We want to add a cordless robot that wet-mops hard floors on two spinning pads. It's for people in flats who already sweep and hate the bucket. We sell it under our own brand and have it made under contract, 60,000 a year, and I need it at about 52 dollars ex works. The maker is a plastics moulder with a hand assembly line. Tool money stretches to 22 moulds, rubber ones included, and nobody on the line will shim or adjust gears.

It should run 50 minutes on a charge at an average draw of 27 W, carry 120 ml of water and make that last the whole run. I'd like it to wipe a track at least 280 mm wide in one pass and move at 0.15 m/s or better. For our carton, keep it inside 410 x 225 x 160 mm and under 2.2 kg dry. It must not fall down stairs, and it has to notice when it touches furniture ahead or behind. Noise under 60 dB(A), please, because people will be at home.

Customers will also pick it up by a handle and scrub a stain by hand, leaning on it with up to 60 N. When they change pads they may twist one with 1 N m. Pads come off without tools and go in the wash; water gets filled at the tap. Expect detergent and splashes everywhere underneath. It charges from the adapter we already ship, 19 V and 1 A with a 5.5 x 2.1 mm barrel plug, and obeys our infrared remote. It has to pass IEC 60335.

## Design

**What the floor and the hand ask**

With water the robot weighs about 2.0 kg, so each pad carries 9.9 N if the pads take all of it. On a grippy floor, with friction 0.5 and the weight on a pad's rim, one pad asks 0.5 x 9.9 N x 0.078 m = 0.39 N m. That is the continuous load.

Scrubbing by hand adds 60 N, so a pad carries 40 N. Pressed flat, it asks 0.5 x 40 N x 2/3 x 0.08 m = 1.07 N m. If the same 40 N lands on the rim, it tilts the pad's spindle with 40 N x 0.078 m = 3.1 N m. Those figures size the drive and its bearings.

**Pads that also drive**

Driven wheels with separate pads would steer precisely, but they need two more motors and gearboxes, and every newton on a wheel is lost to scrubbing. The cost aim rules them out. The two pads carry the robot, scrub and propel it.

A flat spinning pad pulls equally in all directions, so the pads lean 2 degrees. The lean could put the inner rims low, but then the contacts lie only 7 mm apart and the robot rocks sideways. With the outer rims low they lie 321 mm apart. Opposite rotation drives straight and equal rotation turns on the spot.

The pads are 163 mm across on 164 mm centres. The price of the lean is that each inner rim stands 157 mm x sin 2° = 5.5 mm higher than the outer one.

**Water that turns with the pad**

A tank in the body would need a pump, hoses and a seal across each turning joint. Instead, each pad has a ring-shaped tank above it, 150 mm across and 12 mm high, that holds 60 ml. Two felt wicks lead the water into the pad's fleece. Lasting 50 minutes means 60 / 50 = 1.2 ml a minute from each tank. A 0.8 mm air hole lies against the cloth, and wet cloth shuts it, which meters the flow.

The tank floor and cover are ABS, welded by ultrasound. An EPDM stopper closes the filler. The pad holds on by hook-and-loop patches, and the tank clicks under a ribbed plate with three sprung hooks. Three pegs carry the torque.

**One worm instead of a gear train**

The motor is a 28 mm brushed type that runs at 5,700 rpm. A 45 to 1 reduction gives 127 rpm at the pad. Spur gears need at least two stages for that, with more wheels to mould and a second noisy mesh. A single-start steel worm and a 45-tooth acetal wheel do it in one, and the motor lies flat inside the end of the body.

I estimate that mesh, bearings and felt pass on 52 %. The pad's 0.4 N m then takes 0.4 / (45 x 0.52) = 17 mN m from the motor, at 1.3 A. The bridges limit each motor to 3 A, which gives 1.0 N m at the pad. At 1 N m the wheel's teeth carry 1 / 0.0181 = 55 N, or about 55 / (5.1 x 0.8 x 0.4) = 34 MPa, as the slim worm meets only 5.1 of their 8 mm width. Acetal yields at about 65 MPa.

Two 688 ball bearings, 21 mm apart, hold the spindle. The 3.1 N m loads them with 3.1 / 0.021 = 150 N each, a quarter of their static rating. A 624 ball bearing at the worm's tip takes its thrust both ways.

Nobody adjusts gears on the line, so the housing has to set them. Base and lid are moulded in PA6-GF30 and the spindle's bearing seats are bored afterwards. A stamped aluminium plate on the motor's face drops into slots, and a split collar clamps the can.

A mirrored left drive would need its own base and lid moulds. The left drive is therefore the right one turned half round, which also keeps the mass central.

**The joint between spindle and plate**

The plate is PBT-GF30, moulded round a sintered stainless hub. A 7 mm hexagon carries the torque and an 8 mm pilot centres it. One M4 screw clamps the hub against the lower bearing's inner ring, metal on metal, so no plastic creeps under the screw. A felt ring on the hub's neck and overlapping splash collars are to keep water from the bearing.

**Body and handle**

The chassis is PC-ABS V0, because it carries the battery and the wiring that IEC 60335 looks at. A moulded splash cover lies over the battery and main board, under a 2.5 mm ABS top shell.

The handle is an arch of that shell, 38 mm wide and about 4 mm thick, over a scoop. Taken as a plain beam on a 134 mm span, 60 N gives 60 x 134 / 4 / (38 x 4² / 6) = 20 MPa, about half of ABS's yield stress of 40 MPa. A separate grip screwed underneath stiffens it further and rounds it for the hand.

**Touch and stairs**

The robot drives both ways, so it has two bumpers from one mould. Each slides 3 mm on slotted tabs and swings two sprung levers, whose flags enter optical switches. Four infrared sensors look down just outside the pads' rims, 49 mm ahead of and behind the middle. At 0.2 m/s that leaves 49 / 200 = 0.25 s before the centre of mass reaches the edge.

**Battery, boards and leads**

The run needs 27 W x 0.83 h = 22.4 Wh. Two 2,600 mAh lithium cells hold only 19.2 Wh; three hold 28.9 Wh at 11.1 V. Three of 2,150 mAh would hold 23.9 Wh, which is 53 minutes with a new pack, and continuous scrubbing or ageing would use up that margin. They lie in the middle of the chassis under a foam-lined strap, with the main board above. A 7 A fuse covers both bridges at their limits.

No wire crosses a turning joint. Motor leads run in a clip on the gearbox lid, and sensor leads in forks on the chassis. The top board's lead is 260 mm long, so it can be plugged in through a hatch in the splash cover while the shell stands beside the chassis.

**Building and opening it**

Switch, jack and sensors go into the chassis first, then the drives on rubber grommets, battery, main board, levers, bumpers, splash cover and top shell. Six screws from below hold the shell. Plates and tanks come last. Changing the battery means taking off tanks, plates, top shell, splash cover and main board, so it is workshop work; a hatch would be one more opening on the wet side.

**Check against the brief**

- Size: met, 368 x 201 x 144 mm on unpressed pile, within 410 x 225 x 160 mm.
- Mass: met, 1.9 of 2.2 kg dry, before the stronger drive adds to it.
- 50 minutes at 27 W: to be tested. 28.9 Wh / 27 W gives 64 minutes with a new pack. Continuous scrubbing at 1.3 A a motor cuts that to 2.6 Ah / 2.6 A = 60 minutes at most, and to 48 once the pack has lost a fifth of its charge to ageing.
- Water: 120 ml met, but only with both tanks filled to the brim (π x (7.3² - 5.2²) x 0.76 = 62.7 ml each, less about 2.4 ml for draft, tongues, wicks and plugs); that it lasts the run is to be tested.
- 280 mm track: missed on one straight pass. The pads span 327 mm, but the raised inner rims leave the middle lightly wiped or dry. The lean must shrink until the pads wipe up to their inner rims: at 1° these stand 157 mm x sin 1° = 2.7 mm up. Even level pads leave 7 mm between their contacts, so a fixed, washable cloth under the chassis must wipe the middle; wiping and pull with both must be tested.
- 0.15 m/s: to be tested. At 45 rpm the low rim moves at 0.37 m/s, so about half may be lost to slip for 0.2 m/s.
- 60 N by hand: the handle holds a push at half its yield stress; repeated ones are to be tested. The drive misses on a grippy floor, at least 1.07 N m against a 1.0 N m peak, so the pads can stall and the controller then cuts the motors. The motors and all that feeds them, from the battery on, must be sized for the load on the rims, 0.5 x 40 N x 0.078 m = 1.56 N m, and the wheel's teeth and its grip on the shaft checked for it.
- 1 N m twist: to be tested. The wheel's teeth stand it at 34 MPa, but the wheel's grip on the shaft's knurl is unproven.
- Stairs: to be tested. Sensing, stopping and the slide on a wet floor must together stay within the 49 mm.
- Touch: missed under low furniture. A square hit on a bumper is sensed after 1.5 mm, ahead or behind; glancing hits are to be tested. A blow straight on an end strip, or on the shell above the bumpers, isn't sensed. Each bumper must rise on both sides of the scoop to the handle's 144 mm, so that a low sofa meets it first and a hand still gets in, and a push up there must be tested.
- Noise, splashes and detergent, and IEC 60335: to be tested.
- Pads off without tools: met, by hook and loop. Tap filling: to be tested, as the air must leave by the same 9 mm hole. How the pads stand repeated washing is to be tested.
- Adapter: the jack matches, and 19 V tops the full pack's 12.6 V; that the charger keeps within 1 A is to be tested. Remote: to be tested, with an infrared receiver under the window.
- Moulds: met, 19 of 22 with the two rubber ones.
- No gear adjustment: to be tested. Nothing needs setting, but the worm's seats stay as moulded, and 0.16 mm of backlash has to absorb their spread.
- Cost: not costed. Parts, hand assembly and the boring of the seats must be priced against 52 dollars at 60,000 a year before release. Two motors instead of four, no pump, and shared drives and bumpers serve it.

One more trade-off: the pads stop 16 to 19 mm short of a wall ahead, because the bumper surrounds them.

The model that follows still lacks the smaller lean, the cloth for the middle, the stronger drive and the taller bumpers. Please don't release it for tooling before these four are settled.

design.py (build123d, millimetres) builds the pieces and their assembly, and ends with product, the parts list, where each made piece names the folder of its shop programs. Its other words: bodies: what moves as one, the first standing still; joins: how the copies of a body hold; joints: a tree, each at 0 in the pose drawn; stops: copies that meet at the end of a range; couples: gears, screws, belts and cables; followers: pushed along until they touch; springs: their two ends; cables: drawn only; order: each copy with the way it comes from, and how far; show: about six seconds of the product at work; yearly: how many are made in a year; spec: the ratings, loads, sizes and flows of such a product; drives: what moves each axis; tools: tool points with their payload. Part 1 of 3:

FILE: design.py
"""Twin-pad floor mopping robot: two tilted pads, each on its own worm drive, carry it, scrub and propel."""

import functools
import math

from build123d import *


# Body
LENGTH, DEPTH, HEIGHT = 368, 201, 144  # the height is with dry, unpressed pile
BELT_Z, HEM_Z, HEM_ROUND = 46, 13, 0.8  # the widest line, the lower edge and its blend
TUCK = 7  # how far the lower edge stands in from the widest line
WAIST, WAIST_RISE = 4, 2.5  # the hollow between the lobes, and how it deepens toward the seam
END_FULL, SIDE_FULL = 2.2, 1.95  # fullness of the dome, lengthwise and across
WALL, DRAFT, SLIGHT = 2.5, 1, 0.6  # slight: the draft of pins, pilot holes and tall ribs
SEAM = [(0, 87), (50, 88), (100, 92.5), (135, 97), (160, 90.5), (190, 68)]  # the bumper's upper edge: x, z
SEAM_GAP, SEAM_CORNER = 3.3, 12
STRIP_HALF, STRIP_FLARE = 10.5, 0.055  # the white strip down each end, at the hem, and how it widens
TRAVEL, END_GAP = 3, 3.5  # of a bumper, and between its end and the strip

# Handle
SCOOP_R, SCOOP_Z, SCOOP_FLARE, SCOOP_BLEND = 100, 107.5, 1.5, 4
ARCH_R, ARCH_W, ARCH_CROWN, ARCH_EDGE = 370, 38, 1.1, 1.7
ARCH_T = 4.3  # even from end to end
GRIP_R, GRIP_Z, GRIP_WALL, GRIP_TOP_R = 131, 135, 2, ARCH_R - ARCH_T - 0.15
GRIP_SCREW_X, GRIP_SEAT_Z, GRIP_SCREW_L = 58, 118.3, 16  # the flat seat lies wholly under the scoop's wall
PIP_X, PIP_D, PIP_Z = 36, 9, 127.5

# Button, lamp ring and sensor window
BUTTON_X, BUTTON_D, BUTTON_SLOPE, BUTTON_CROWN, BUTTON_TRAVEL = 88, 20, 13.5, 60, 0.25
RING_D, RING_TOP, RING_SEAT_Z, RING_FOOT_R = 25, 135.4, 124, 12.6
WINDOW_X, WINDOW_D, WINDOW_TOP, WINDOW_SLOPE, WINDOW_SEAT_Z, WINDOW_FOOT_Y = 114, 10, 126.6, 20, 120, 6
FLANGE_T, TACT_H, BUTTON_PLAY = 1.5, 7, 0.4  # the play keeps the ring from holding the switch down
LAMP_R, LAMP_ANGLES, LAMP_GAP = 11.5, (28, 47, 66), 1.5  # three lamps on each side, under the ring's light guides

# Pads, tanks and plates; heights run along the pad's axis from its underside
PAD_X, TILT = 82, 2  # the outer rims are low
PAD_D, FACE_D, PAD_HOLE = 163, 146, 14  # the face is what the binding leaves in view
PILE_T, FILLING_T, BACKING_T = 3, 3, 1
RIM_CLOTH, RIM_PROUD, RIM_ROUND, RIM_BACK = 1.5, 0.5, 3, 6  # the binding, and how far it laps over the backing
PLY_D = PAD_D - 2 * RIM_CLOTH
BACKING_Z = RIM_PROUD + PILE_T + FILLING_T
PAD_Z = (PAD_D / 2 - RIM_ROUND) * math.sin(math.radians(TILT))
TANK_D, TANK_WELL_D, TANK_H, TANK_FLOOR, TANK_WALL = 150, 100, 12, 2.4, 2  # 60 ml
WELD_RIDGE = (0.6, 0.4)  # width and height of the energy directors
TANK_Z = BACKING_Z + BACKING_T
PATCH, PATCH_R = (34, 16, 1), 60
WICK_D, WICK_R, WICK_HOLE, WICK_L, WICK_SQUEEZE, WICK_PROUD = 5, 62, 8, 8, 0.8, 0.5
AIR_HOLE, PLUG_SQUEEZE, PLUG_BEAD = 0.8, 0.2, 0.6  # wet cloth shuts the air hole, and so meters the water
FILLER_D, FILLER_R, FILLER_X, ANCHOR_X, ANCHOR_D = 9, 61, -7, 11, 3
PLATE_D, PLATE_RIB, PLATE_RIB_UP, PLATE_RIB_DOWN, BOSS_D, BOSS_TOP = 146, 1.8, 3.5, 8, 21.5, 32
PLATE_Z = TANK_Z + TANK_H
PLATE_TOP = PLATE_Z + WALL
# As a tank goes on, the plate's hoop centres it first; its pegs then ride on the flat underside to their holes, and the hooks meet last
HOOP_REACH, PEG_REACH, HOOK_REACH = 9, 7, 5.7
HOOK_R, HOOK_W, HOOK_ANGLES, BARB, BARB_ANGLE = 44, 8, (0, 120, 240), 0.7, 55
PEG_R, PEG_D, PEG_TIP, PEG_ANGLES = 39, 8, 4, (60, 180, 300)
# The plate's metal hub: the central screw clamps it to the lower bearing's inner ring
HUB_AF, HUB_NECK, HUB_FACE, HUB_COVER = 16, 12.8, 10.2, 2
HEX_AF, HEX_TOP, HUB_PLAY = 7, 28.5, 0.06
SHAFT_Z = PLATE_Z + 0.5

# Worm drive, 45 to 1
MODULE, TEETH, WORM_D, PRESSURE, BACKLASH = 0.8, 45, 7.2, 20, 0.16
HELIX = math.degrees(math.asin(MODULE / WORM_D))
LEAD = math.pi * MODULE / math.cos(math.radians(HELIX))
WHEEL_D = TEETH * MODULE / math.cos(math.radians(HELIX))
CENTRES = (WHEEL_D + WORM_D) / 2
WHEEL_W, WHEEL_HUB = 8, (16, 12)
WORM_Z, BOX_ROOM, BOX_WALL, BOX_BORE = 51, 8, 2.4, 41
TROUGH_HALF, TROUGH_X = 11.5, -12
WORM_TIP, WORM_START, WORM_END, WORM_COLLAR, WORM_TOP = -20.7, -8, 7.5, 12, 21.9
WORM_SHOULDER, WORM_NECK, WORM_HUB, WORM_BORE, WORM_BORE_L = 6, 5, 8, 2.3, 13.5
SET_SCREW, SET_SCREW_PITCH, SET_SCREW_L, SET_SCREW_Z, SHAFT_FLAT = 2.5, 0.45, 3, 16, 0.85  # on the flat of the motor's shaft
TIP_BEARING, TIP_X, TIP_ROOM = (4, 13, 5), -13.5, 11.2  # 624; shut in on shaft and housing, it takes the worm's thrust both ways
WORM_JOURNAL, E_CLIP = TIP_BEARING[0] + 0.006, (3.2, 7, 0.6)  # m5; DIN 6799
E_CLIP_X = TIP_X - TIP_BEARING[2]
BEARING_BORE, BEARING_D, BEARING_W = 8, 16, 5  # 688
SEAT_D, SHOULDER_D, KNURL_L, SHAFT_TAP = BEARING_BORE + 0.008, 10, 10, 10  # the seats are m5; the knurl is drawn smooth
HOUSING_D, BEARING_FLOAT = BEARING_D + 0.01, 0.1  # bored H7 after moulding: the outer rings, whose load stands still, slide in
HUB_TOP = WORM_Z - BOX_ROOM - BEARING_W
FELT_D, FELT_BORE, FELT_T, NOSE_Z, NOSE_D, NOSE_BORE = 16.8, HUB_NECK - 0.2, 2, 33.5, 21, 13.8
MOTOR_X, MOTOR_D, MOTOR_L, MOTOR_SHAFT, MOTOR_PILOT, MOTOR_BOSS, MOTOR_HOLES = 25, 28, 47, 2.28, 10, 2.5, 16  # frame 395
ENCODER_Z, MOTOR_PLUG, CLIP_X, CLIP_Z = -MOTOR_L - 3.6, (13, 0, -MOTOR_L - 6.5), 14, 70
MOUNT, MOUNT_CORNER, MOUNT_BORE, MOUNT_HOLE = (36, 15.6, 1.5), 1.5, 10.1, 2.7
COLLAR_L, COLLAR_SLIT, COLLAR_BORE = 13, 0.4, MOTOR_D - 0.04  # base and lid clamp the motor's can between them
COLLAR_SCREWS = [(MOTOR_X + 8, s * 19.5 - CENTRES, -90 * s) for s in (1, -1)]  # x, y, way to the wall
LID_SCREWS = [(18.6, 18.6, 225), (-18.6, 18.6, 315), (-8, -39, 90), (12, -39, 90)]
LUG_T = 3
EARS = [(30, 14, 205, 12), (-30, 14, 335, 12), (-31.5, -30, 0, 20), (24, -51, 90, 15.5)]  # x, y, way to the wall, length
EAR_Z, EAR_W, EAR_T = 48.2, 13, 2.5
GROMMET_BORE, GROMMET_GROOVE, GROMMET_D, GROMMET_H, GROMMET_SQUEEZE = 6, 8, 12, 6.5, 0.5
WIDE_WASHER = (12, 1)  # backs the whole flange of a grommet, and the foot of a plate's hub

# Chassis
FLOOR_Z, RIM_Z, FLOOR_INSET = 32, 38.5, 8.3
FLOOR_TOP = FLOOR_Z + WALL
PIER_X, PIER_HALF, PIER_LEG_X = 170.7, 21, 160  # the channel that hangs at each end; a bumper that is struck aslant passes it
PIER_RIBS = [(PIER_X - 11, 8, 20, 5.5), (PIER_LEG_X + 1, 29, 15, 8)]  # x, y, length, depth
HUB_HOLE, PILOT, RIB_Z = 34, 2.3, 41.5
SHELL_POSTS = [(24, 60, 94), (-24, 60, 94), (130, 18, 105)]  # x, y, top; again half a turn round
SHELL_BOSS, SHELL_PLAYS = 6.4, (0.3, 1, 1)  # the first pair locates the shell; the others leave room for shrinkage
COVER_POST, COVER_SEAT_Z, COVER_END, COVER_GAP = (76, 53), 88.5, 153, 0.7
HATCH, FENCE = (34, 40), (23, 128, 84, 5)  # for the top lead: the way to its plug, and x, length, width and height of the wall round its loop
TABS = [(-122, 60, 81), (0, 74, 87), (122, 60, 81)]  # x, y of the post, y at the end of its rail
TAB_Z, TAB_T, TAB_W, TAB_POST = 43.2, 2.4, 16, 6
KEEPER, SHELF_Z, KEEPER_GAP = (156.4, 25), 82, 0.4  # a rib of the shell holds each end of a bumper down, so that a low push doesn't cock it
GUIDES, GUIDE_Z = [(60, 46), (125, 43)], 63  # forks for the sensor leads
SWITCH_Y, SWITCH_HOLE = -56, (19.2, 13)
JACK_OPENING, JACK_WALL = 12, 3
BATTERY, STRAP, STRAP_HOLES, FOAM, FOAM_SQUEEZE = (69, 56, 19), (94, 16, 1.5), 84, (56, 14, 3), 0.9
STRAP_CORNER, STRAP_HOLE, FOAM_CORNER = 3, 3.4, 2
STRAP_Z = FLOOR_TOP + BATTERY[2] + FOAM[2] - FOAM_SQUEEZE

# Bumper levers and sensors
LEVER_X, LEVER_Y, LEVER_Z, LEVER_H, LEVER_T, LEVER_PIN, LEVER_HUB = 42, 76, 55, 6, 3, 5.8, 10
NOSE, FLAG_X, SPRING_X, REST_X = (46, 4.5), 37, 20, 24  # from the pivot
SPRING_D, SPRING_WIRE, SPRING_L, SPRING_FREE = 5, 0.4, 12, 17.5
PIP_L, RAMP_H, REST_D, REST_GAP = 7.5, 11, 3.4, 0.3
LEVER_SWING = math.degrees(math.atan(TRAVEL / NOSE[0]))
BEAM_Y, SENSOR_Z = 72.3, 39
BUMP_BOARD, BUMP_SCREW_X, BUMP_SOCKET_X = (-9, 25, 13), 12, 20  # from, to, width
CLIFF_R, CLIFF_ANGLE, CLIFF_PITCH, CLIFF_Z, HOLDER = 86.3, 35, 6, 20, (12.4, 6.4)
TUBE_D, TUBE_STEP_Z, MOUTH_D, MOUTH_PITCH = 3.4, 26, 2.8, 3.8
CLIFF_BOARD, CLIFF_SCREW_X, CLIFF_SOCKET_X, CLIFF_PIN_X = (-16, 22, 10), -12, 12.3, 19.5

# Boards
BOARD_T, BOARD_HOLE, PIN_HOLE, PIN_D = 1.6, 3.2, 2, 1.7
MAIN_BOARD, MAIN_POST, MAIN_Z = (84, 90), (36, 39), 62
TOP_BOARD, TOP_SCREW_Y, TOP_Z, TOP_SOCKET_X = (-17, 35, 48), 19.5, 114, -12
PH, XH, VH = (2, 3.9, 4.5, 8), (2.5, 4.9, 5.75, 9.8), (3.96, 3.9, 8.5, 16.5)  # JST series: pitch, length over the pitches, width, height when mated
CLIFF_SOCKETS, SENSOR_SOCKETS = ([(sx * x, sy * 40) for sy in (-1, 1) for sx in (1, -1)] for x in (14, 25))
MOTOR_SOCKETS, PANEL_SOCKET = [(37, -18, 90), (-37, 18, 270)], (37, 12)
POWER_SOCKET, SWITCH_SOCKET, BATTERY_SOCKET = (-37, -12), (0, -39.5), (0, 39.5)
VH_HOLE, VH_OFFSET = 1.7, 0.55  # for the pins of the two heavy sockets

UP = (Align.CENTER, Align.CENTER, Align.MIN)
DOWN = (Align.CENTER, Align.CENTER, Align.MAX)
HALF_TURNS = [Rot(0, 0, 0), Rot(0, 0, 180)]
CORNERS = [(1, -1), (-1, -1), (1, 1), (-1, 1)]


def polar(radius, angle):
    return radius * math.cos(math.radians(angle)), radius * math.sin(math.radians(angle))


# Frames
DRIVES = [turn * Pos(PAD_X, 0, PAD_Z) * Rot(0, TILT, 0) for turn in HALF_TURNS]
WORM_FRAME = Pos(0, -CENTRES, WORM_Z) * Rot(0, 90, 0)
MOTOR_FRAME = Pos(MOTOR_X, -CENTRES, WORM_Z) * Rot(0, -90, 0)
EAR_FRAME = Pos(0, 0, EAR_Z) * Rot(0, -TILT, 0)  # level when the drive is tilted
GROMMETS = [drive * EAR_FRAME * Pos(x, y) for drive in DRIVES for x, y, *_ in EARS]
GROMMET_TOP = GROMMETS[0].position.Z + GROMMET_H / 2 - GROMMET_SQUEEZE
LEVERS = [Pos(sx * LEVER_X, sy * LEVER_Y, LEVER_Z) * Rot(0, 0, 90 + 90 * sy) for sx, sy in CORNERS]
HANDS = [-sx * sy for sx, sy in CORNERS]
LEVER_TOP = LEVER_Z + LEVER_H / 2 + 0.2
SPRINGS = [lever * Pos(hand * SPRING_X, LEVER_T / 2) * Rot(-90, 0, 0) for lever, hand in zip(LEVERS, HANDS)]
BUMP_FRAMES = [Pos(sx * (LEVER_X + FLAG_X), sy * BEAM_Y, SENSOR_Z) * Rot(0, 0, 90 - 90 * sx) for sx, sy in CORNERS]
CLIFF_X, CLIFF_Y = polar(CLIFF_R, CLIFF_ANGLE)
CLIFF_FRAMES = [Pos(sx * (PAD_X + CLIFF_X), sy * CLIFF_Y, SENSOR_Z) * Rot(0, 0, sy * (90 + sx * CLIFF_ANGLE)) for sx, sy in CORNERS]
SENSOR_POSTS = [tuple((at * Pos(x, 0)).position)[:2] for frames, x in ((BUMP_FRAMES, BUMP_SCREW_X), (CLIFF_FRAMES, CLIFF_SCREW_X)) for at in frames]
TAB_POSTS = [(x, sy * y) for sy in (-1, 1) for x, y, _ in TABS]
TAB_TOP = TAB_Z + TAB_T / 2 + 0.3
SHELL_SEATS = [(s * x, s * y, z) for s in (1, -1) for x, y, z in SHELL_POSTS]
COVER_POSTS = [(sx * COVER_POST[0], sy * COVER_POST[1]) for sx, sy in CORNERS]
MAIN_POSTS = [(sx * MAIN_POST[0], sy * MAIN_POST[1]) for sx, sy in CORNERS]
STRAP_POSTS = [(s * STRAP_HOLES / 2, 0) for s in (1, -1)]
RING_FEET = [polar(RING_FOOT_R, angle) for angle in (0, 120, 240)]
LAMP_PLACES = [polar(LAMP_R, angle) for angle in LAMP_ANGLES]
WINDOW_FEET = [(0, s * WINDOW_FOOT_Y) for s in (1, -1)]
JACK_FRAME = Pos(-PIER_X, 0, BELT_Z) * Rot(0, -90, 0)
FLIP = Rot(180, 0, 0)


def cone(x, y, root, tip, d, draft=DRAFT):
    """A boss or a cored hole along Z: d across at its tip, growing toward its root."""
    high, plane = abs(tip - root), Plane((x, y, root), x_dir=(1, 0, 0), z_dir=(0, 0, tip - root))
    if not draft:
        return Solid.make_cylinder(d / 2, high, plane)
    return Solid.make_cone(d / 2 + high * math.tan(math.radians(draft)), d / 2, high, plane)


def slab(x, y, root, tip, length, width, angle=0, corner=0, draft=DRAFT):
    """A rib, pad or pocket along Z: length by width at its root, tapering toward its tip."""
    outline = Face.make_rect(length, width)
    if corner:
        outline = outline.fillet_2d(corner, outline.vertices())
    face = Plane((x, y, root), x_dir=(*polar(1, angle), 0), z_dir=(0, 0, tip - root)) * outline
    return Solid.extrude_taper(face, (0, 0, tip - root), draft) if draft else Solid.extrude(face, (0, 0, tip - root))


def hoop(x, y, root, tip, bore, wall, draft=DRAFT):
    """A round rib: its bore and wall are those at the tip."""
    lean = abs(tip - root) * math.tan(math.radians(draft))
    corners = [(bore / 2 - lean, root), (bore / 2 + wall + lean, root), (bore / 2 + wall, tip), (bore / 2, tip)]
    return Pos(x, y) * turned(corners)


def lead_in(x, y, mouth, way, d, size=0.4):
    """The chamfer at the mouth of a hole that runs in along way."""
    return cone(x, y, mouth, mouth + way * size, d, 45)


def tipped(solid, way, size=0.5):
    """A post, pin or tongue with a lead-in chamfer at its upper (1) or lower (-1) end."""
    return solid.chamfer(size, None, solid.faces().sort_by(Axis.Z)[-1 if way > 0 else 0].edges())


def fin(corners, thickness, root):
    """A rib that stands on the plane z = root: its outline in X and Z, with draft on both sides."""
    lean = math.tan(math.radians(SLIGHT))
    sides = [Wire.make_polygon([(x, s * (thickness / 2 - abs(z - root) * lean), z) for x, z in corners]) for s in (1, -1)]
    return Solid.make_loft(sides, ruled=True)


def turned(corners):
    """A round body about Z, from the radii and heights of its outline."""
    return Solid.revolve(Face(Wire.make_polygon([(r, 0, z) for r, z in corners])), 360, Axis.Z)


def pilot(x, y, mouth, end):
    """The cored hole for a thread-forming screw."""
    return cone(x, y, mouth, end, PILOT + 0.1 - 2 * abs(end - mouth) * math.tan(math.radians(SLIGHT)), SLIGHT)


def along_x(x0, x1, y, z, d):
    return Solid.make_cylinder(d / 2, abs(x1 - x0), Plane((x0, y, z), z_dir=(x1 - x0, 0, 0)))


def layer(z0, z1):
    return Solid.make_box(2 * LENGTH, 2 * DEPTH, z1 - z0, Plane((-LENGTH, -DEPTH, z0)))


def plan(a, b, waist, z):
    """The body's outline at one height: two round lobes joined by a shallow waist."""
    lobe = a * (1 - 2 * PAD_X / LENGTH)
    quarter = [((a - lobe) * k / 4, b - waist * math.cos(k * math.pi / 8) ** 2) for k in range(4)]
    quarter += [(a - lobe + lobe * math.sin(k * math.pi / 14), b * math.cos(k * math.pi / 14)) for k in range(8)]
    half = quarter[::-1] + [(-x, y) for x, y in quarter[1:]]
    points = [Vector(x, y, z) for x, y in half + [(x, -y) for x, y in half[-2:0:-1]]]
    return Wire([Edge.make_spline(points, periodic=True, parameters=list(range(len(points) + 1)))])


@functools.cache
def skin(inset=0):
    """The outer body, or the room that lies inset within it."""
    a, b, dome = LENGTH / 2 - inset, DEPTH / 2 - inset, HEIGHT - BELT_Z - inset
    rows = []
    for z in (3, 17, 31):
        tuck = TUCK * ((BELT_Z - z) / (BELT_Z - HEM_Z)) ** 2
        rows.append(plan(a - tuck, b - tuck, WAIST, z))
    for h in (0, 0.15, 0.3, 0.44, 0.57, 0.68, 0.77, 0.85, 0.91, 0.95, 0.98):
        waist = WAIST * (1 - h**4) + WAIST_RISE * math.sin(math.pi * h) ** 2
        rows.append(plan(a * (1 - h**END_FULL) ** (1 / END_FULL), b * (1 - h**SIDE_FULL) ** (1 / SIDE_FULL), waist, BELT_Z + dome * h))
    return Solid.make_loft(rows)


@functools.cache
def under_seam(rise):
    """All that lies below the seam, raised by rise."""
    points = [(-x, z + rise) for x, z in SEAM[:0:-1]] + [(x, z + rise) for x, z in SEAM]
    far = LENGTH / 2 + 40
    with BuildLine(Plane.XZ) as section:
        Spline(points)
        Polyline(points[-1], (far, points[-1][1]), (far, -30), (-far, -30), (-far, points[0][1]), points[0])
    return Solid.make_loft([Pos(0, y, 0) * section.wire() for y in range(-120, 121, 20)])


@functools.cache
def bumper_zone(gap=0, rise=0):
    """The part of space that the front bumper takes, grown by a gap at its ends and a rise at its top."""
    end = Plane((0, -STRIP_HALF - END_GAP + gap, HEM_Z), z_dir=(0, -1, -STRIP_FLARE))
    with BuildPart() as zone:
        add(under_seam(rise))
        split(bisect_by=end)
        fillet([e for e in zone.edges() if e.length > LENGTH and e.center().Z > BELT_Z and e.center().Y > -DEPTH / 2], SEAM_CORNER + rise)
    return zone.part


@functools.cache
def scoop(grow=0):
    """The hollow under the handle; it flares to both sides."""
    crest, flare, reach = 150, math.radians(SCOOP_FLARE), DEPTH * 0.7
    r = SCOOP_R + grow
    y1, r1 = crest * math.sin(flare), r + crest * (1 - math.cos(flare))
    r2 = r1 + (reach - y1) * math.tan(flare)
    with BuildPart() as hollow:
        with BuildSketch(Plane.YZ.shift_origin((0, 0, SCOOP_Z + SCOOP_R))):
            with BuildLine():
                ThreePointArc((-y1, r1), (0, r), (y1, r1))
                Polyline((y1, r1), (reach, r2), (reach, 0), (-reach, 0), (-reach, r2), (-y1, r1))
            make_face()
        revolve(axis=Axis((0, 0, SCOOP_Z + SCOOP_R), (0, 1, 0)))
    return hollow.part


def bow(section, radius, top, angle):
    """A section in Y and Z, drawn from the crest, swung both ways about a crosswise axis."""
    axis = Axis((0, 0, top - radius), (0, 1, 0))
    return Solid.revolve((Plane.YZ.shift_origin((0, 0, top)) * section.face()).rotate(axis, -angle), 2 * angle, axis)


def arch():
    half, lift = ARCH_W / 2, ARCH_W / 2 * math.tan(math.radians(DRAFT))
    with BuildSketch() as section:
        with BuildLine():
            crown = ThreePointArc((ARCH_EDGE - half, -ARCH_CROWN), (0, 0), (half - ARCH_EDGE, -ARCH_CROWN))
            side = (half - 0.05, -ARCH_CROWN - ARCH_EDGE)
            mirror(Spline(crown @ 1, side, tangents=[crown % 1, (0.04, -1)]), Plane.YZ)
            Polyline(side, (half, lift - ARCH_T), (0, -ARCH_T), (-half, lift - ARCH_T), (-side[0], side[1]))
        make_face()
    return bow(section.sketch, ARCH_R, HEIGHT, 13) & scoop(WALL / 2)


@functools.cache
def dome(inset):
    return skin(inset) - scoop(inset)


def shell_openings():
    return [cone(BUTTON_X, 0, RING_SEAT_Z - 1, HEIGHT, RING_D + 0.1), cone(WINDOW_X, 0, WINDOW_SEAT_Z - 1, WINDOW_TOP + 4, WINDOW_D + 0.1)]


def jack_opening():
    return along_x(-PIER_X - 3, -LENGTH / 2 - 5, 0, BELT_Z, JACK_OPENING)


@functools.cache
def make_top_shell():
    with BuildPart() as shell:
        add(dome(0))
        add([turn * bumper_zone(END_GAP, SEAM_GAP) for turn in HALF_TURNS], mode=Mode.SUBTRACT)
        add(layer(0, BELT_Z), mode=Mode.SUBTRACT)
        fillet([e for e in shell.edges().filter_by(GeomType.BSPLINE) if e.bounding_box().min.Z > SCOOP_Z - 5], SCOOP_BLEND)
        add(dome(WALL), mode=Mode.SUBTRACT)
        add(arch())
        # Bosses, collars, the bumpers' keepers and the tongues that enter the chassis
        inside = [tipped(cone(x, y, HEIGHT, z, SHELL_BOSS, SLIGHT), -1, 0.6) for x, y, z in SHELL_SEATS]
        inside += [cone(BUTTON_X, s * TOP_SCREW_Y, HEIGHT, TOP_Z, 6, SLIGHT) for s in (1, -1)]
        inside += [cone(s * GRIP_SCREW_X, 0, HEIGHT, GRIP_SEAT_Z, 7.4) for s in (1, -1)]
        inside += [cone(BUTTON_X, 0, HEIGHT, RING_SEAT_Z, RING_D + 4.2), cone(WINDOW_X, 0, HEIGHT, WINDOW_SEAT_Z, WINDOW_D + 3.6)]
        inside += [slab(sx * 181, sy * 8.2, 85, BELT_Z, 10, 2.1, draft=SLIGHT) for sx, sy in CORNERS]
        inside += [slab(sx * KEEPER[0], sy * KEEPER[1], 100, SHELF_Z + TAB_T / 2 + KEEPER_GAP, 4.6, 2, draft=SLIGHT) for sx, sy in CORNERS]
        add([feature & dome(WALL / 2) for feature in inside])
        add([tipped(slab(sx * 178.6, sy * 8.2, BELT_Z, BELT_Z - 4, 4.2, 1.2), -1, 0.3) for sx, sy in CORNERS])
        holes = [pilot(x, y, z, z + 30) & dome(WALL) for x, y, z in SHELL_SEATS]
        holes += [pilot(BUTTON_X, s * TOP_SCREW_Y, TOP_Z, TOP_Z + 30) & dome(WALL) for s in (1, -1)]
        holes += [cone(s * GRIP_SCREW_X, 0, GRIP_SEAT_Z - 1, GRIP_SEAT_Z + 11, BOARD_HOLE, 0) for s in (1, -1)]
        add([*holes, *shell_openings(), jack_opening()], mode=Mode.SUBTRACT)
    return shell.part


def grip_body(inset):
    half, high = ARCH_W / 2 - 0.3 - inset, 20
    with BuildSketch() as section:
        with BuildLine():
            Polyline((half, high), (half - 1, inset), (1 - half, inset), (-half, high), close=True)
        make_face()
        fillet(section.vertices().group_by(Axis.Y)[0], 5 - inset)
    return bow(section.sketch, GRIP_R, GRIP_Z, 35)


def barrel(radius, z):
    """A cylinder that lies across the body."""
    return Solid.make_cylinder(radius, DEPTH, Plane((0, DEPTH / 2, z), x_dir=(0, 0, 1 if z > HEIGHT else -1), z_dir=(0, -1, 0)))


def make_handle_grip():
    with BuildPart() as grip:
        add(grip_body(0))
        add(cone(PIP_X, 0, PIP_Z + 5.5, PIP_Z, PIP_D, 10) & grip_body(-10))
        fillet(grip.edges().filter_by(GeomType.CIRCLE).filter_by(lambda e: abs(e.radius - PIP_D / 2) < 0.01), 1)
        add([grip_body(GRIP_WALL), cone(PIP_X, 0, PIP_Z + 9, PIP_Z + GRIP_WALL, PIP_D - 3.4, 10)], mode=Mode.SUBTRACT)
        # Screw bosses on cross ribs
        bosses = [cone(s * GRIP_SCREW_X, 0, 115, HEIGHT, 5.8) for s in (1, -1)]
        bosses += [slab(s * GRIP_SCREW_X, 0, 120, HEIGHT, 1.5, ARCH_W + 2, draft=0.5) for s in (1, -1)]
        add([feature & grip_body(GRIP_WALL / 2) for feature in bosses])
        add(barrel(GRIP_TOP_R, HEIGHT - ARCH_R), mode=Mode.INTERSECT)
        add(barrel(SCOOP_R - 0.02, SCOOP_Z + SCOOP_R), mode=Mode.INTERSECT)
        add([pilot(s * GRIP_SCREW_X, 0, GRIP_SEAT_Z + 5, HEIGHT) for s in (1, -1)], mode=Mode.SUBTRACT)
    return grip.part


def tab_slots(z0, z1):
    """The middle slot guides the bumper; the outer ones are wider, so that it can rock when a corner is struck."""
    return [slab(x, -y - TRAVEL / 2, z0, z1, TAB_POST + (1 if x else 0.5), TAB_POST + TRAVEL + 0.1, corner=2.5, draft=0) for x, y, _ in TABS]


@functools.cache
def make_bumper():
    with BuildPart() as bumper:
        add(skin())
        add(skin(WALL), mode=Mode.SUBTRACT)
        add(bumper_zone(), mode=Mode.INTERSECT)
        add(layer(0, HEM_Z), mode=Mode.SUBTRACT)
        fillet(bumper.faces().sort_by(Axis.Z)[0].edges().sort_by(SortBy.LENGTH)[-1], HEM_ROUND)
        # Slotted tabs with a rail on each edge, a shelf at each end for the shell's keeper, and the ribs that push the levers
        inside = [slab(x, TAB_Z, y + 35, y - 6, TAB_W, TAB_T + 0.6, draft=0.5) for x, y, _ in TABS]
        inside += [slab(x + s * (TAB_W / 2 - 0.4), TAB_Z + 2.2, y + 35, y - 5, 1.9, 6, draft=0.5) for x, y, _ in TABS for s in (1, -1)]
        inside += [slab(s * (KEEPER[0] + 7), SHELF_Z, KEEPER[1] + 35, KEEPER[1] - 2, 20, TAB_T + 0.6, draft=0.5) for s in (1, -1)]
        push = LEVER_Y + NOSE[1] + LEVER_T / 2
        inside += [slab(s * (LEVER_X + NOSE[0]), LEVER_Z, DEPTH / 2, push, *size, draft=0.5) for s in (1, -1) for size in ((14, 1.8), (1.8, 12))]
        add([(Plane.XZ * feature) & skin(WALL / 2) for feature in inside])
        add(tab_slots(TAB_Z - TAB_T, TAB_Z + TAB_T), mode=Mode.SUBTRACT)
    return bumper.part


@functools.cache
def make_inner_cover():
    """The splash cover under the top shell; its rim is the dark line above the bumpers."""
    with BuildPart() as cover:
        add(under_seam(SEAM_GAP - 0.1))
        add(under_seam(COVER_GAP), mode=Mode.SUBTRACT)
        add(skin(0.2), mode=Mode.INTERSECT)
        add(slab(0, 0, 0, HEIGHT, 2 * COVER_END, 2 * DEPTH, draft=0), mode=Mode.INTERSECT)
        # Screw seats and holes for the shell's posts; a collared hatch over the top lead's plug, and a fence that keeps its loop from the posts
        add([cone(x, y, COVER_SEAT_Z + 4, COVER_SEAT_Z, 10) for x, y in COVER_POSTS])
        add(slab(*PANEL_SOCKET, 89.5, 93.5, HATCH[0] + 3.6, HATCH[1] + 3.6, corner=6))
        x, length, width, high = FENCE
        fence = slab(x, 0, 86, 102, length, width, corner=14, draft=SLIGHT) - slab(x, 0, 102, 86, length - 2.8, width - 2.8, corner=12.6, draft=SLIGHT)
        add((fence & under_seam(SEAM_GAP + high)) - under_seam(COVER_GAP + 1))
        holes = [cone(x, y, 100, COVER_SEAT_Z + WALL, 6.4) for x, y in COVER_POSTS]
        holes += [cone(x, y, 80, 100, BOARD_HOLE, 0) for x, y in COVER_POSTS]
        holes += [cone(x, y, 80, 110, 11.8, 0) for x, y, z in SHELL_SEATS]
        add([*holes, slab(*PANEL_SOCKET, 86, 96, *HATCH, corner=4)], mode=Mode.SUBTRACT)
    return cover.part


def tray(inset, z0, z1):
    """The chassis floor and its rim, or the room inset within them."""
    rows = [(FLOOR_INSET + inset - (z - FLOOR_Z) * 0.03, z) for z in (z0, z1)]
    return Solid.make_loft([plan(LENGTH / 2 - d, DEPTH / 2 - d, WAIST, z) for d, z in rows], ruled=True)


def strip(inset, x, z0, z1):
    """The width of the white strip, from x outward."""
    corners = [(x + (z1 - z) * 0.012, s * (STRIP_HALF - inset + (z - HEM_Z) * STRIP_FLARE), z) for s, z in ((1, z0), (1, z1), (-1, z1), (-1, z0))]
    return Solid.extrude(Face(Wire.make_polygon(corners)), (30, 0, 0))


def pier():
    """The end of the chassis: the foot of the white strip on a channel that opens toward the pad."""
    lean, middle = (FLOOR_Z - HEM_Z) * math.tan(math.radians(SLIGHT)), PIER_LEG_X - 5
    channel = slab(middle, 0, FLOOR_Z + 1, HEM_Z, 2 * (PIER_X + lean - middle), 2 * PIER_HALF, corner=8, draft=SLIGHT)
    channel -= slab(middle, 0, HEM_Z - 1, FLOOR_Z + 2, 2 * (PIER_X - 2 - middle), 2 * PIER_HALF - 4.2, corner=6, draft=SLIGHT)
    channel -= slab(PIER_LEG_X - 20, 0, HEM_Z - 1, FLOOR_Z + 2, 41, 60)
    return [channel, skin() & strip(0, PIER_X - 1.5, HEM_Z, BELT_Z)]


def pier_room(share=1):
    """The hollow of a pier, which opens upward; a smaller share reaches into its walls."""
    lower = strip(2 * share, PIER_X - 1 + 1.3 * share, HEM_Z + WALL * share, BELT_Z + 1)
    return (lower + strip(2 * share, PIER_X - 6, FLOOR_TOP, BELT_Z + 1)) & skin(WALL * share)


def stud(x, y, seat, top, d, span):
    """A post with a cross of ribs for a piece to lie on."""
    return [tipped(cone(x, y, FLOOR_TOP, top, d, SLIGHT), 1), *(slab(x, y, FLOOR_TOP, seat, span, 1.6, angle, draft=SLIGHT) for angle in (0, 90))]


def chassis_posts():
    """Each post that takes a thread-forming screw: x, y, top, depth of its pilot hole, bore cored from below."""
    posts = [(*tuple(at.position)[:2], GROMMET_TOP, 8.7, 2.8) for at in GROMMETS]
    posts += [(*tuple(at.position)[:2], LEVER_TOP, 8.7, 2.8) for at in LEVERS]
    posts += [(x, y, MAIN_Z, 8.7, 3.4) for x, y in MAIN_POSTS] + [(x, y, STRAP_Z, 8.7, 3.4) for x, y in STRAP_POSTS]
    posts += [(x, y, COVER_SEAT_Z, 8, 4.6) for x, y in COVER_POSTS] + [(x, y, TAB_TOP, 9.5, 0) for x, y in TAB_POSTS]
    return posts + [(x, y, SENSOR_Z, 8.7, 0) for x, y in SENSOR_POSTS]


HUB_X = (DRIVES[0] * Pos(0, 0, FLOOR_Z)).position.X


@functools.cache
def make_chassis():
    with BuildPart() as chassis:
        add(tray(0, FLOOR_Z, RIM_Z))
        add([turn * piece for turn in HALF_TURNS for piece in pier()])
        add([tray(2.2, FLOOR_TOP, RIM_Z + 1), tray(-0.2, RIM_Z, BELT_Z + 1)], mode=Mode.SUBTRACT)
        add([turn * pier_room() for turn in HALF_TURNS], mode=Mode.SUBTRACT)
        # Posts for the drives, levers, bumpers, boards, cover and shell, and rails under the bumpers' tabs
        posts = [s for at in GROMMETS for s in stud(at.position.X, at.position.Y, at.position.Z - GROMMET_H / 2, GROMMET_TOP, GROMMET_BORE - 0.2, 11)]
        posts += [s for at in LEVERS for s in stud(at.position.X, at.position.Y, LEVER_Z - LEVER_H / 2 - 0.05, LEVER_TOP, LEVER_PIN, LEVER_HUB)]
        posts += [s for x, y in TAB_POSTS for s in stud(x, y, TAB_Z - TAB_T / 2 - 0.08, TAB_TOP, TAB_POST, 13)]
        posts += [slab(x, s * (y + end) / 2, FLOOR_TOP, TAB_Z - TAB_T / 2 - 0.35, 2, end - y, draft=SLIGHT) for x, y, end in TABS for s in (1, -1)]
        posts += [cone(x, y, FLOOR_Z + 1, tip, 6) for x, y in SENSOR_POSTS for tip in (SENSOR_Z, FLOOR_Z - 3.5)]
        posts += [cone(x, y, FLOOR_TOP, MAIN_Z, 6.5) for x, y in MAIN_POSTS] + [cone(x, y, FLOOR_TOP, STRAP_Z, 6.5) for x, y in STRAP_POSTS]
        posts += [cone(x, y, FLOOR_TOP, COVER_SEAT_Z, 8) for x, y in COVER_POSTS] + [cone(x, y, FLOOR_TOP, z + 2, 10.6) for x, y, z in SHELL_SEATS]
        add(posts)
        # Seats for sensors, springs, battery, jack and leads
        pins = [*BUMP_FRAMES, *(at * Pos(CLIFF_PIN_X, 0) for at in CLIFF_FRAMES)]
        seats = [at * step for at in pins for step in (cone(0, 0, FLOOR_TOP - SENSOR_Z, 0, 3.4), tipped(cone(0, 0, 0, BOARD_T - 0.2, PIN_D, 0), 1, 0.3))]
        seat_y = LEVER_Y - LEVER_T / 2 - SPRING_L
        seats += [slab(sx * (LEVER_X + SPRING_X), sy * (seat_y + 0.1), FLOOR_TOP, LEVER_Z + 3.5, 9.4, 3.9, draft=SLIGHT) for sx, sy in CORNERS]
        seats += [slab(s * (BATTERY[0] / 2 + 1.1), 0, FLOOR_TOP, FLOOR_TOP + 11, 1.7, 44) for s in (1, -1)]
        seats += [slab(sx * 20, sy * (BATTERY[1] / 2 + 1.1), FLOOR_TOP, FLOOR_TOP + 11, 20, 1.7) for sx, sy in CORNERS]
        seats += [slab(sx * x, sy * y, FLOOR_TOP, GUIDE_Z + 5, 2.1, 9, draft=SLIGHT) for sx, sy in CORNERS for x, y in GUIDES]
        seats.append(slab(JACK_WALL / 2 - PIER_X, 0, FLOOR_TOP - 0.5, BELT_Z + 8, JACK_WALL + 0.24, 22, draft=SLIGHT))
        # A ramp squeezes each spring as its lever goes down, and a post holds the lever while the bumper is off
        back, high = SPRING_L - SPRING_FREE - 1, LEVER_Z + 3.5
        ramp = fin([(back - 1, FLOOR_TOP), (-0.1, FLOOR_TOP), (-0.1, high), (back, high + RAMP_H), (back - 0.6, high + RAMP_H)], 2.2, FLOOR_TOP)
        seats += [Pos(sx * (LEVER_X + SPRING_X), sy * seat_y) * Rot(0, 0, 90 * sy) * ramp for sx, sy in CORNERS]
        rest_y = LEVER_Y + LEVER_T / 2 + REST_GAP + REST_D / 2
        seats += [tipped(cone(sx * (LEVER_X + REST_X), sy * rest_y, FLOOR_TOP, LEVER_TOP, REST_D, SLIGHT), 1, 1) for sx, sy in CORNERS]
        add(seats)
        # Splash collars round the hubs, and floor ribs that keep the drives at their tilt
        ribs = [hoop(s * HUB_X, 0, FLOOR_Z + 1, tip, HUB_HOLE + 0.2, 1.6) for s in (1, -1) for tip in (FLOOR_Z - 2, FLOOR_TOP + 2.5)]
        ribs += [turn * slab(x, y, FLOOR_TOP, RIB_Z, *size) for turn in HALF_TURNS for x, y, *size in ((0, -46, 270, 1.6), (98, 20, 126, 1.6), (48, -13, 1.6, 66))]
        ribs += [slab(sx * HUB_X, sy * 31.9, FLOOR_TOP, FLOOR_TOP + 2, 1.5, 28) for sx, sy in CORNERS]
        add(ribs)
        # Ribs under the floor, within and beside each pier
        add([slab(sx * x, sy * y, FLOOR_Z, FLOOR_Z - deep, length, 1.6) for sx, sy in CORNERS for x, y, length, deep in PIER_RIBS])
        holes = [pilot(x, y, top, top - deep) for x, y, top, deep, bore in chassis_posts()]
        holes += [cone(x, y, FLOOR_Z, top - deep - 1.8, bore, SLIGHT if bore < 3 else DRAFT) for x, y, top, deep, bore in chassis_posts() if bore]
        for (x, y, z), play in zip(SHELL_SEATS, 2 * SHELL_PLAYS):
            socket = SHELL_BOSS + play
            holes += [cone(x, y, FLOOR_Z, z - WALL, 6.8), cone(x, y, z + 2, z, socket), lead_in(x, y, z + 2, -1, socket, 0.9), cone(x, y, z - WALL, z, BOARD_HOLE + play / 3, 0)]
        holes += [cone(s * HUB_X, 0, FLOOR_Z - 1, FLOOR_TOP + 1, HUB_HOLE + 0.1, 0) for s in (1, -1)]
        holes += [at * slab(0, 0, FLOOR_Z - SENSOR_Z, FLOOR_TOP - SENSOR_Z, HOLDER[0] + 0.3, HOLDER[1] + 0.3, corner=3, draft=0) for at in CLIFF_FRAMES]
        holes.append(slab(0, SWITCH_Y, FLOOR_Z, FLOOR_TOP, *SWITCH_HOLE, draft=0))
        add(holes, mode=Mode.SUBTRACT)
        # Notches that open upward: spring pockets, wire forks and the jack's seat
        notches = [Pos(sx * (LEVER_X + SPRING_X), sy * (seat_y + 2), LEVER_Z) * Rot(0, 0, 90) * notch(SPRING_D + 0.3, 4) for sx, sy in CORNERS]
        notches += [Pos(sx * x, sy * y, GUIDE_Z) * notch(3, 4) for sx, sy in CORNERS for x, y in GUIDES]
        notches += [Pos(JACK_WALL / 2 - PIER_X, 0, BELT_Z) * notch(8.2, 4), jack_opening()]
        add(notches, mode=Mode.SUBTRACT)
    return chassis.part


def notch(width, through):
    """A U that opens upward and runs along X."""
    with BuildPart() as cut:
        with BuildSketch(Plane.YZ):
            with BuildLine():
                ThreePointArc((-width / 2, 0), (0, -width / 2), (width / 2, 0))
                Polyline((width / 2, 0), (width / 2 + 0.2, 10), (-width / 2 - 0.2, 10), (-width / 2, 0))
            make_face()
        extrude(amount=through / 2, both=True)
    return cut.part.solid()


def sloped(z, slope):
    """The plane of the dome at a fitting, which falls toward the end of the body."""
    return Plane((0, 0, z), z_dir=(math.sin(math.radians(slope)), 0, math.cos(math.radians(slope))))


def feet(places, root):
    """Feet that stand on the top board, each with a pin in it."""
    return [s for x, y in places for s in (cone(x, y, root, TOP_Z, 2.8), tipped(cone(x, y, TOP_Z, TOP_Z - BOARD_T + 0.2, PIN_D, 0), -1, 0.3))]


def over_lamps(corners, past):
    """An outline in radius and height, swung over each row of lamps and some degrees past its ends."""
    first, last = LAMP_ANGLES[0] - past, LAMP_ANGLES[-1] + past
    arc = Solid.revolve(Face(Wire.make_polygon([(r, 0, z) for r, z in corners])), last - first, Axis.Z)
    return [arc.rotate(Axis.Z, start) for start in (first, -last)]


def make_lamp_ring():
    under = RING_SEAT_Z - FLANGE_T
    with BuildPart() as ring:
        add(cone(0, 0, RING_SEAT_Z, HEIGHT, RING_D - 0.2))
        split(bisect_by=sloped(RING_TOP, BUTTON_SLOPE), keep=Keep.BOTTOM)
        fillet(ring.faces().sort_by(Axis.Z)[-1].edges(), 0.8)
        add(cone(0, 0, under, RING_SEAT_Z, RING_D + 4, 0))
        add(cone(0, 0, under, HEIGHT, BUTTON_D + 0.3), mode=Mode.SUBTRACT)
        add(feet(RING_FEET, under))
        # Light guides that reach down past the button's flange to the lamps
        add(over_lamps([(LAMP_R - 0.9, under), (LAMP_R + 0.9, under), (LAMP_R + 0.75, TOP_Z + LAMP_GAP), (LAMP_R - 0.75, TOP_Z + LAMP_GAP)], 7))
    return ring.part


def button_crown(inset):
    return sloped(RING_TOP + 1.3, BUTTON_SLOPE).offset(-BUTTON_CROWN) * Rot(90, 0, 0) * Solid.make_sphere(BUTTON_CROWN - inset)


def make_button():
    top, under = RING_SEAT_Z - FLANGE_T - BUTTON_PLAY, TOP_Z + TACT_H
    with BuildPart() as button:
        add(cone(0, 0, top, HEIGHT, BUTTON_D - 0.2))
        add(button_crown(0), mode=Mode.INTERSECT)
        # Stem, and a retaining flange that is cut away over the lamps
        add(cone(0, 0, under, top, RING_D - 1, 0))
        add(cone(0, 0, under, HEIGHT, BUTTON_D - 3.4) & button_crown(1.8), mode=Mode.SUBTRACT)
        add([slab(0, 0, RING_TOP + 0.2, under, 5, 1.5, angle, draft=0.5) for angle in (0, 90)])
        add([cone(x, y, under - 1, top + 1, 3.7, 0) for x, y in RING_FEET], mode=Mode.SUBTRACT)
        edge = BUTTON_D / 2 + 0.3
        add(over_lamps([(edge, under), (RING_D, under), (RING_D, top), (edge, top)], 10), mode=Mode.SUBTRACT)
    return button.part


def make_sensor_window():
    under = WINDOW_SEAT_Z - FLANGE_T
    with BuildPart() as window:
        add(cone(0, 0, WINDOW_SEAT_Z, WINDOW_TOP + 4, WINDOW_D - 0.1))
        split(bisect_by=sloped(WINDOW_TOP, WINDOW_SLOPE), keep=Keep.BOTTOM)
        add(cone(0, 0, under, WINDOW_SEAT_Z, WINDOW_D + 5.4, 0))
        add(cone(0, 0, under, WINDOW_TOP + 4, WINDOW_D - 2.9).split(sloped(WINDOW_TOP - 1.6, WINDOW_SLOPE), Keep.BOTTOM), mode=Mode.SUBTRACT)
        add(feet(WINDOW_FEET, under))
    return window.part


def make_lever(hand):
    """Bears on a rib of the bumper, and swings its flag into the beam of an optical switch when that is struck."""
    kink = FLAG_X + 1
    path = [(0, 0), (hand * kink, 0), (hand * NOSE[0], -NOSE[1])]
    with BuildPart() as lever:
        with BuildSketch():
            for a, b in zip(path, path[1:]):
                SlotCenterPoint(((a[0] + b[0]) / 2, (a[1] + b[1]) / 2), b, LEVER_T)
            Circle(LEVER_HUB / 2)
            with Locations((hand * FLAG_X, 0)):
                Rectangle(2, 5)
            Circle(LEVER_PIN / 2 + 0.2, mode=Mode.SUBTRACT)
        extrude(amount=LEVER_H / 2, both=True)
        add(slab(hand * FLAG_X, 0, -LEVER_H / 2, -10, 2, 5))
        add(lead_in(0, 0, -LEVER_H / 2, 1, LEVER_PIN + 0.4), mode=Mode.SUBTRACT)
        # The spring's end coil is pressed onto the root of a long pip, and so travels with the lever
        root, grip = -LEVER_T / 2, SPRING_D / 2 - SPRING_WIRE + 0.04
        add(Plane.XZ * (Pos(hand * SPRING_X, 0) * turned([(0, 0), (grip, 0), (grip, root - 1), (grip - 0.4, root - 1.8), (1.3, root - PIP_L), (0, root - PIP_L)])))
    return lever.part


def make_right_lever():
    return make_lever(1)


def make_left_lever():
    with BuildPart() as lever:
        add(mirror(make_lever(1), Plane.YZ, mode=Mode.PRIVATE))
    return lever.part


def make_lever_spring():
    with BuildPart() as spring:
        Cylinder(SPRING_D / 2, SPRING_L, align=UP)
        Cylinder(SPRING_D / 2 - SPRING_WIRE, SPRING_L, align=UP, mode=Mode.SUBTRACT)
    return spring.part


def make_cliff_holder():
    """Two black tubes that keep the emitter's light from the phototransistor. Their mouths lie closer than the lenses, so that the beams cross at the floor and part below it."""
    floor = FLOOR_TOP - SENSOR_Z
    with BuildPart() as holder:
        add([slab(0, 0, floor, tip, *HOLDER, corner=3, draft=0.5) for tip in (0, CLIFF_Z - SENSOR_Z)])
        add(slab(0, 0, floor, floor + 1.6, HOLDER[0] + 4, 4, draft=0))
        add([cone(s * CLIFF_PITCH / 2, 0, 0, TUBE_STEP_Z - SENSOR_Z, TUBE_D) for s in (1, -1)], mode=Mode.SUBTRACT)
        add([cone(s * MOUTH_PITCH / 2, 0, CLIFF_Z - SENSOR_Z, TUBE_STEP_Z + 2 - SENSOR_Z, MOUTH_D - 0.15, 0.5) for s in (1, -1)], mode=Mode.SUBTRACT)
    return holder.part


def gearbox_half(way):
    """What base (-1) and lid (1) share: the wheel's drum, the worm's trough, the nose for its bearing, the frame for the motor plate and half the motor's collar."""
    outside, start, end = WORM_Z + way * (BOX_ROOM + BOX_WALL), TROUGH_X - BOX_WALL, WORM_TIP - 0.7 - BOX_WALL
    half = TIP_BEARING[1] / 2 + BOX_WALL
    nose = slab((end + TROUGH_X) / 2, -CENTRES, WORM_Z, WORM_Z + way * half, TROUGH_X - end, 2 * half)
    nose = nose.fillet(5, nose.edges().filter_by(Axis.X).group_by(Axis.Z)[-1 if way > 0 else 0])
    slit = WORM_Z + (COLLAR_SLIT if way > 0 else 0)
    collar = along_x(MOTOR_X + 0.5, MOTOR_X + COLLAR_L + 1, -CENTRES, WORM_Z, MOTOR_D + 2 * BOX_WALL)
    return [
        cone(0, 0, WORM_Z, outside, BOX_BORE + 2 * BOX_WALL - 0.1),
        slab((start + MOTOR_X) / 2, -CENTRES, WORM_Z, outside, MOTOR_X - start, 2 * (TROUGH_HALF + BOX_WALL), corner=2),
        nose,
        slab(MOTOR_X - MOUNT[2] / 2, -CENTRES, WORM_Z, outside, MOUNT[2] + 4.6, MOUNT[0] + 4.8, corner=1),
        collar & slab(MOTOR_X + 0.5 + COLLAR_L / 2, -CENTRES, slit, WORM_Z + way * MOTOR_D, COLLAR_L - 0.2, 2 * MOTOR_D),
    ]


def seat_floor(way):
    """The lower bearing stands on its shoulder; the upper one has room above it."""
    return WORM_Z + way * (BOX_ROOM + BEARING_W) + (BEARING_FLOAT if way > 0 else 0)


def gearbox_rooms(way):
    """The hollows of one half. The motor plate's slot sets the motor along the worm and keeps it from turning."""
    inside, plate_x, slot = WORM_Z + way * BOX_ROOM, MOTOR_X - MOUNT[2] / 2, (MOUNT[2] + 0.3, MOUNT[0] + 0.35)
    d, width = TIP_BEARING[1:]
    return [
        cone(0, 0, WORM_Z, inside, BOX_BORE),
        slab((TROUGH_X + plate_x) / 2, -CENTRES, WORM_Z, inside, plate_x - TROUGH_X, 2 * TROUGH_HALF),
        slab(plate_x, -CENTRES, WORM_Z, inside, *slot, draft=0.5),
        slab(plate_x, -CENTRES, WORM_Z, WORM_Z + way * 0.5, slot[0] + 0.8, slot[1] + 0.8, draft=45),
        along_x(MOTOR_X - 0.3, MOTOR_X + COLLAR_L + 2, -CENTRES, WORM_Z, COLLAR_BORE),
        along_x(TROUGH_X + 1, WORM_TIP - 0.7, -CENTRES, WORM_Z, TIP_ROOM),
        along_x(TIP_X + 0.04, TIP_X - width - 0.04, -CENTRES, WORM_Z, d),  # 624 bearing
        slab(TIP_X - width / 2, -CENTRES, WORM_Z, WORM_Z + way * 0.5, width + 0.8, d + 0.8, draft=45),
        cone(0, 0, inside, seat_floor(way), HOUSING_D, 0),  # 688 bearing
        lead_in(0, 0, inside, way, HOUSING_D),
    ]


def ears(z0, z1, grow=0):
    """The lugs for the grommets, level when the drive is tilted."""
    return [EAR_FRAME * slab(x + polar((reach - EAR_W / 2) / 2, angle)[0], y + polar((reach - EAR_W / 2) / 2, angle)[1], z0, z1, reach + EAR_W / 2 + 2 * grow, EAR_W + 2 * grow, angle, 4, 0) for x, y, angle, reach in EARS]

@functools.cache
def make_gearbox_base():
    bottom, seat = WORM_Z - BOX_ROOM - BOX_WALL, seat_floor(-1)
    with BuildPart() as base:
        add(gearbox_half(-1))
        add([cone(0, 0, bottom, NOSE_Z, NOSE_D), *(slab(0, 0, bottom, bottom - 3.5, 38, 1.6, angle) for angle in (0, 60, 120))])
        for x, y, angle in LID_SCREWS:
            dx, dy = polar(3, angle)
            add([cone(x, y, WORM_Z, bottom, 6.4), slab(x + dx, y + dy, WORM_Z, bottom, 4, 3.4, angle), cone(x, y, WORM_Z, WORM_Z + 1.2, 4.6, 5)])
        for x, y, angle in COLLAR_SCREWS:
            add([cone(x, y, WORM_Z, bottom + 0.6, 6.4), slab(x - 4, y, WORM_Z, bottom + 1.6, 5, 1.8), slab(x, y + polar(4.5, angle)[1], WORM_Z, bottom + 1.6, 6, 2.4, angle)])
        add(ears(-EAR_T / 2, EAR_T / 2))
        add(gearbox_rooms(-1), mode=Mode.SUBTRACT)
        add([cone(0, 0, NOSE_Z, seat, NOSE_BORE, 0), cone(0, 0, NOSE_Z, NOSE_Z + FELT_T, BEARING_D, 0)], mode=Mode.SUBTRACT)
        add([pilot(x, y, WORM_Z + 2, WORM_Z - 8) for x, y, angle in LID_SCREWS + COLLAR_SCREWS], mode=Mode.SUBTRACT)
        add([EAR_FRAME * cone(x, y, -2, 2, GROMMET_GROOVE, 0) for x, y, *_ in EARS], mode=Mode.SUBTRACT)
    return base.part


@functools.cache
def make_gearbox_lid():
    top, seat = WORM_Z + BOX_ROOM + BOX_WALL, seat_floor(1)
    with BuildPart() as lid:
        add(gearbox_half(1))
        add([cone(0, 0, top, seat + 3, NOSE_D), *(slab(0, 0, top, top + 3.5, 38, 1.6, angle) for angle in (0, 60, 120))])
        add([slab(x + polar(1, angle)[0], y + polar(1, angle)[1], WORM_Z, WORM_Z + LUG_T, 9.6, 7.6, angle, 3) for x, y, angle in LID_SCREWS])
        add([slab(x, y + polar(1, angle)[1], WORM_Z + COLLAR_SLIT, WORM_Z + COLLAR_SLIT + LUG_T, 9.6, 8.4, angle, 3) for x, y, angle in COLLAR_SCREWS])
        add(slab(CLIP_X, -CENTRES, top, CLIP_Z + 3, 2, 8))
        add([*gearbox_rooms(1), cone(0, 0, seat - 1, seat + 1, NOSE_BORE, 0), Pos(CLIP_X, -CENTRES, CLIP_Z) * notch(3.7, 4)], mode=Mode.SUBTRACT)
        add([cone(x, y, WORM_Z, WORM_Z + COLLAR_SLIT + LUG_T, BOARD_HOLE, 0) for x, y, angle in COLLAR_SCREWS], mode=Mode.SUBTRACT)
        # Two of the base's four spigots locate the lid, the others are clear
        for (x, y, angle), d in zip(LID_SCREWS, (4.7, 5.1, 4.7, 5.1)):
            add([cone(x, y, WORM_Z, WORM_Z + LUG_T, BOARD_HOLE, 0), cone(x, y, WORM_Z, WORM_Z + 1.4, d, 5)], mode=Mode.SUBTRACT)
    return lid.part


def make_motor_plate():
    with BuildPart() as plate:
        with BuildSketch():
            RectangleRounded(MOUNT[1], MOUNT[0], MOUNT_CORNER)
            Circle(MOUNT_BORE / 2, mode=Mode.SUBTRACT)
            with GridLocations(0, MOTOR_HOLES, 1, 2):
                Circle(MOUNT_HOLE / 2, mode=Mode.SUBTRACT)
        extrude(amount=MOUNT[2])
    return plate.part


WORM_OD, WORM_ROOT = WORM_D + 2 * MODULE, WORM_D - 2.5 * MODULE
GROOVE_TIP = LEAD / 2 - 2.5 * MODULE * math.tan(math.radians(PRESSURE))


@functools.cache
def make_worm():
    deep = (WORM_OD - WORM_ROOT) / 2 + 0.2
    wide, first = GROOVE_TIP + 2 * deep * math.tan(math.radians(PRESSURE)), LEAD / 4 - 5 * LEAD
    corners = [(WORM_ROOT / 2, -GROOVE_TIP / 2), (WORM_ROOT / 2 + deep, -wide / 2), (WORM_ROOT / 2 + deep, wide / 2), (WORM_ROOT / 2, GROOVE_TIP / 2)]
    turn = Solid.sweep(Face(Wire.make_polygon([(r, 0, z) for r, z in corners])), Wire([Edge.make_helix(LEAD, LEAD, WORM_D / 2)]), is_frenet=True)
    with BuildPart() as worm:
        add(cone(0, 0, WORM_START, WORM_END, WORM_OD, 0).rotate(Axis.Z, 37))
        for k in range(9):
            add(Pos(0, 0, first + k * LEAD) * turn, mode=Mode.SUBTRACT)
        add([cone(0, 0, WORM_END, WORM_COLLAR, WORM_NECK, 0), cone(0, 0, WORM_COLLAR, WORM_TOP, WORM_HUB, 0)])
        # The thread runs out on a neck; then come the bearing's shoulder and seat, and the groove for its clip
        add([cone(0, 0, WORM_START, TROUGH_X, WORM_NECK, 0), cone(0, 0, TROUGH_X, TIP_X, WORM_SHOULDER, 0), cone(0, 0, TIP_X, WORM_TIP, WORM_JOURNAL, 0)])
        add(hoop(0, 0, E_CLIP_X, E_CLIP_X - E_CLIP[2] - 0.05, E_CLIP[0], 1, 0), mode=Mode.SUBTRACT)
        chamfer([worm.faces().sort_by(Axis.Z)[k].outer_wire().edge() for k in (0, -1)], 0.3)
        add([cone(0, 0, WORM_TOP, WORM_TOP - WORM_BORE_L, WORM_BORE, 0), cone(0, 0, WORM_TOP, WORM_TOP - WORM_BORE_L - 0.6, WORM_BORE - 0.1, 0), lead_in(0, 0, WORM_TOP, -1, WORM_BORE, 0.3)], mode=Mode.SUBTRACT)
        with BuildSketch(Plane.XZ):
            with Locations((0, SET_SCREW_Z)):
                Circle(SET_SCREW / 2)
        extrude(amount=WORM_HUB, both=True, mode=Mode.SUBTRACT)
    return worm.part


def wheel_blank(d):
    """The worm wheel before its teeth are cut: rim, web, ribs and hub."""
    rim, web = WHEEL_D - 5.6, 3
    with BuildPart() as blank:
        Cylinder(d / 2, WHEEL_W)
        add([cone(0, 0, s * WHEEL_W / 2, s * web / 2, rim) for s in (1, -1)], mode=Mode.SUBTRACT)
        add([cone(0, 0, 0, s * WHEEL_HUB[1] / 2, WHEEL_HUB[0]) for s in (1, -1)])
        add([slab(0, 0, s * web / 2, s * (WHEEL_W / 2 - 0.4), rim + 1, 1.5, angle) for s in (1, -1) for angle in (0, 45, 90, 135)])
        Hole(SHOULDER_D / 2)
    return blank.part


@functools.cache
def make_worm_wheel():
    pitch, across = WHEEL_D / 2, math.atan(math.tan(math.radians(PRESSURE)) / math.cos(math.radians(HELIX)))
    base, root, tip = pitch * math.cos(across), pitch - 1.25 * MODULE, pitch + MODULE

    def flank(r):
        roll = math.acos(base / r)
        return math.degrees((LEAD / 2 - BACKLASH) / WHEEL_D + math.tan(across) - across - math.tan(roll) + roll)

    twist = math.degrees(WHEEL_W * math.tan(math.radians(HELIX)) / pitch)
    with BuildSketch(Plane.XY.offset(-WHEEL_W / 2)) as outline:
        with BuildLine():
            for k in range(TEETH):
                at = k * 360 / TEETH - twist / 2
                for side in (-1, 1):
                    ThreePointArc(*(polar(r, at + side * flank(r)) for r in (root, pitch, tip)))
                Line(polar(tip, at - flank(tip)), polar(tip, at + flank(tip)))
                Line(polar(root, at + flank(root)), polar(root, at + 360 / TEETH - flank(root)))
        make_face()
    teeth = Solid.extrude_linear_with_rotation(outline.sketch.face(), (0, 0, -WHEEL_W / 2), (0, 0, WHEEL_W), twist)
    with BuildPart() as wheel:
        add(teeth)
        Cylinder(root - 1, WHEEL_W, mode=Mode.SUBTRACT)
        add(wheel_blank(2 * root - 1))
    return wheel.part


SHAFT_TOP, SEAT_Z, PILOT_D = WORM_Z + BOX_ROOM + BEARING_W, HUB_TOP + 0.3, BEARING_BORE - HUB_PLAY


@functools.cache
def make_output_shaft():
    with BuildPart() as shaft:
        add([cone(0, 0, SHAFT_Z, SEAT_Z, PILOT_D, 0), cone(0, 0, SEAT_Z, SHAFT_TOP, SEAT_D, 0), cone(0, 0, WORM_Z - BOX_ROOM, WORM_Z + BOX_ROOM, SHOULDER_D, 0)])
        chamfer([shaft.faces().sort_by(Axis.Z)[k].edge() for k in (0, -1)], 0.4)
        with BuildSketch(Plane.XY.offset(SHAFT_Z)):
            Circle(SHOULDER_D)
            RegularPolygon((HEX_AF - HUB_PLAY) / 2, 6, major_radius=False, mode=Mode.SUBTRACT)
        extrude(amount=HEX_TOP + 0.5 - SHAFT_Z, mode=Mode.SUBTRACT)
        add([cone(0, 0, SHAFT_Z, SHAFT_Z + SHAFT_TAP, 4, 0), cone(0, 0, SHAFT_Z, SHAFT_Z + SHAFT_TAP + 2.5, 3.3, 0), lead_in(0, 0, SHAFT_Z, 1, 4, 0.3)], mode=Mode.SUBTRACT)  # M4
    return shaft.part


def disc(d, bore, thickness):
    with BuildPart() as piece:
        Cylinder(d / 2, thickness, align=UP)
        if bore:
            Hole(bore / 2)
    return piece.part


def make_felt_ring():
    return disc(FELT_D, FELT_BORE, FELT_T)
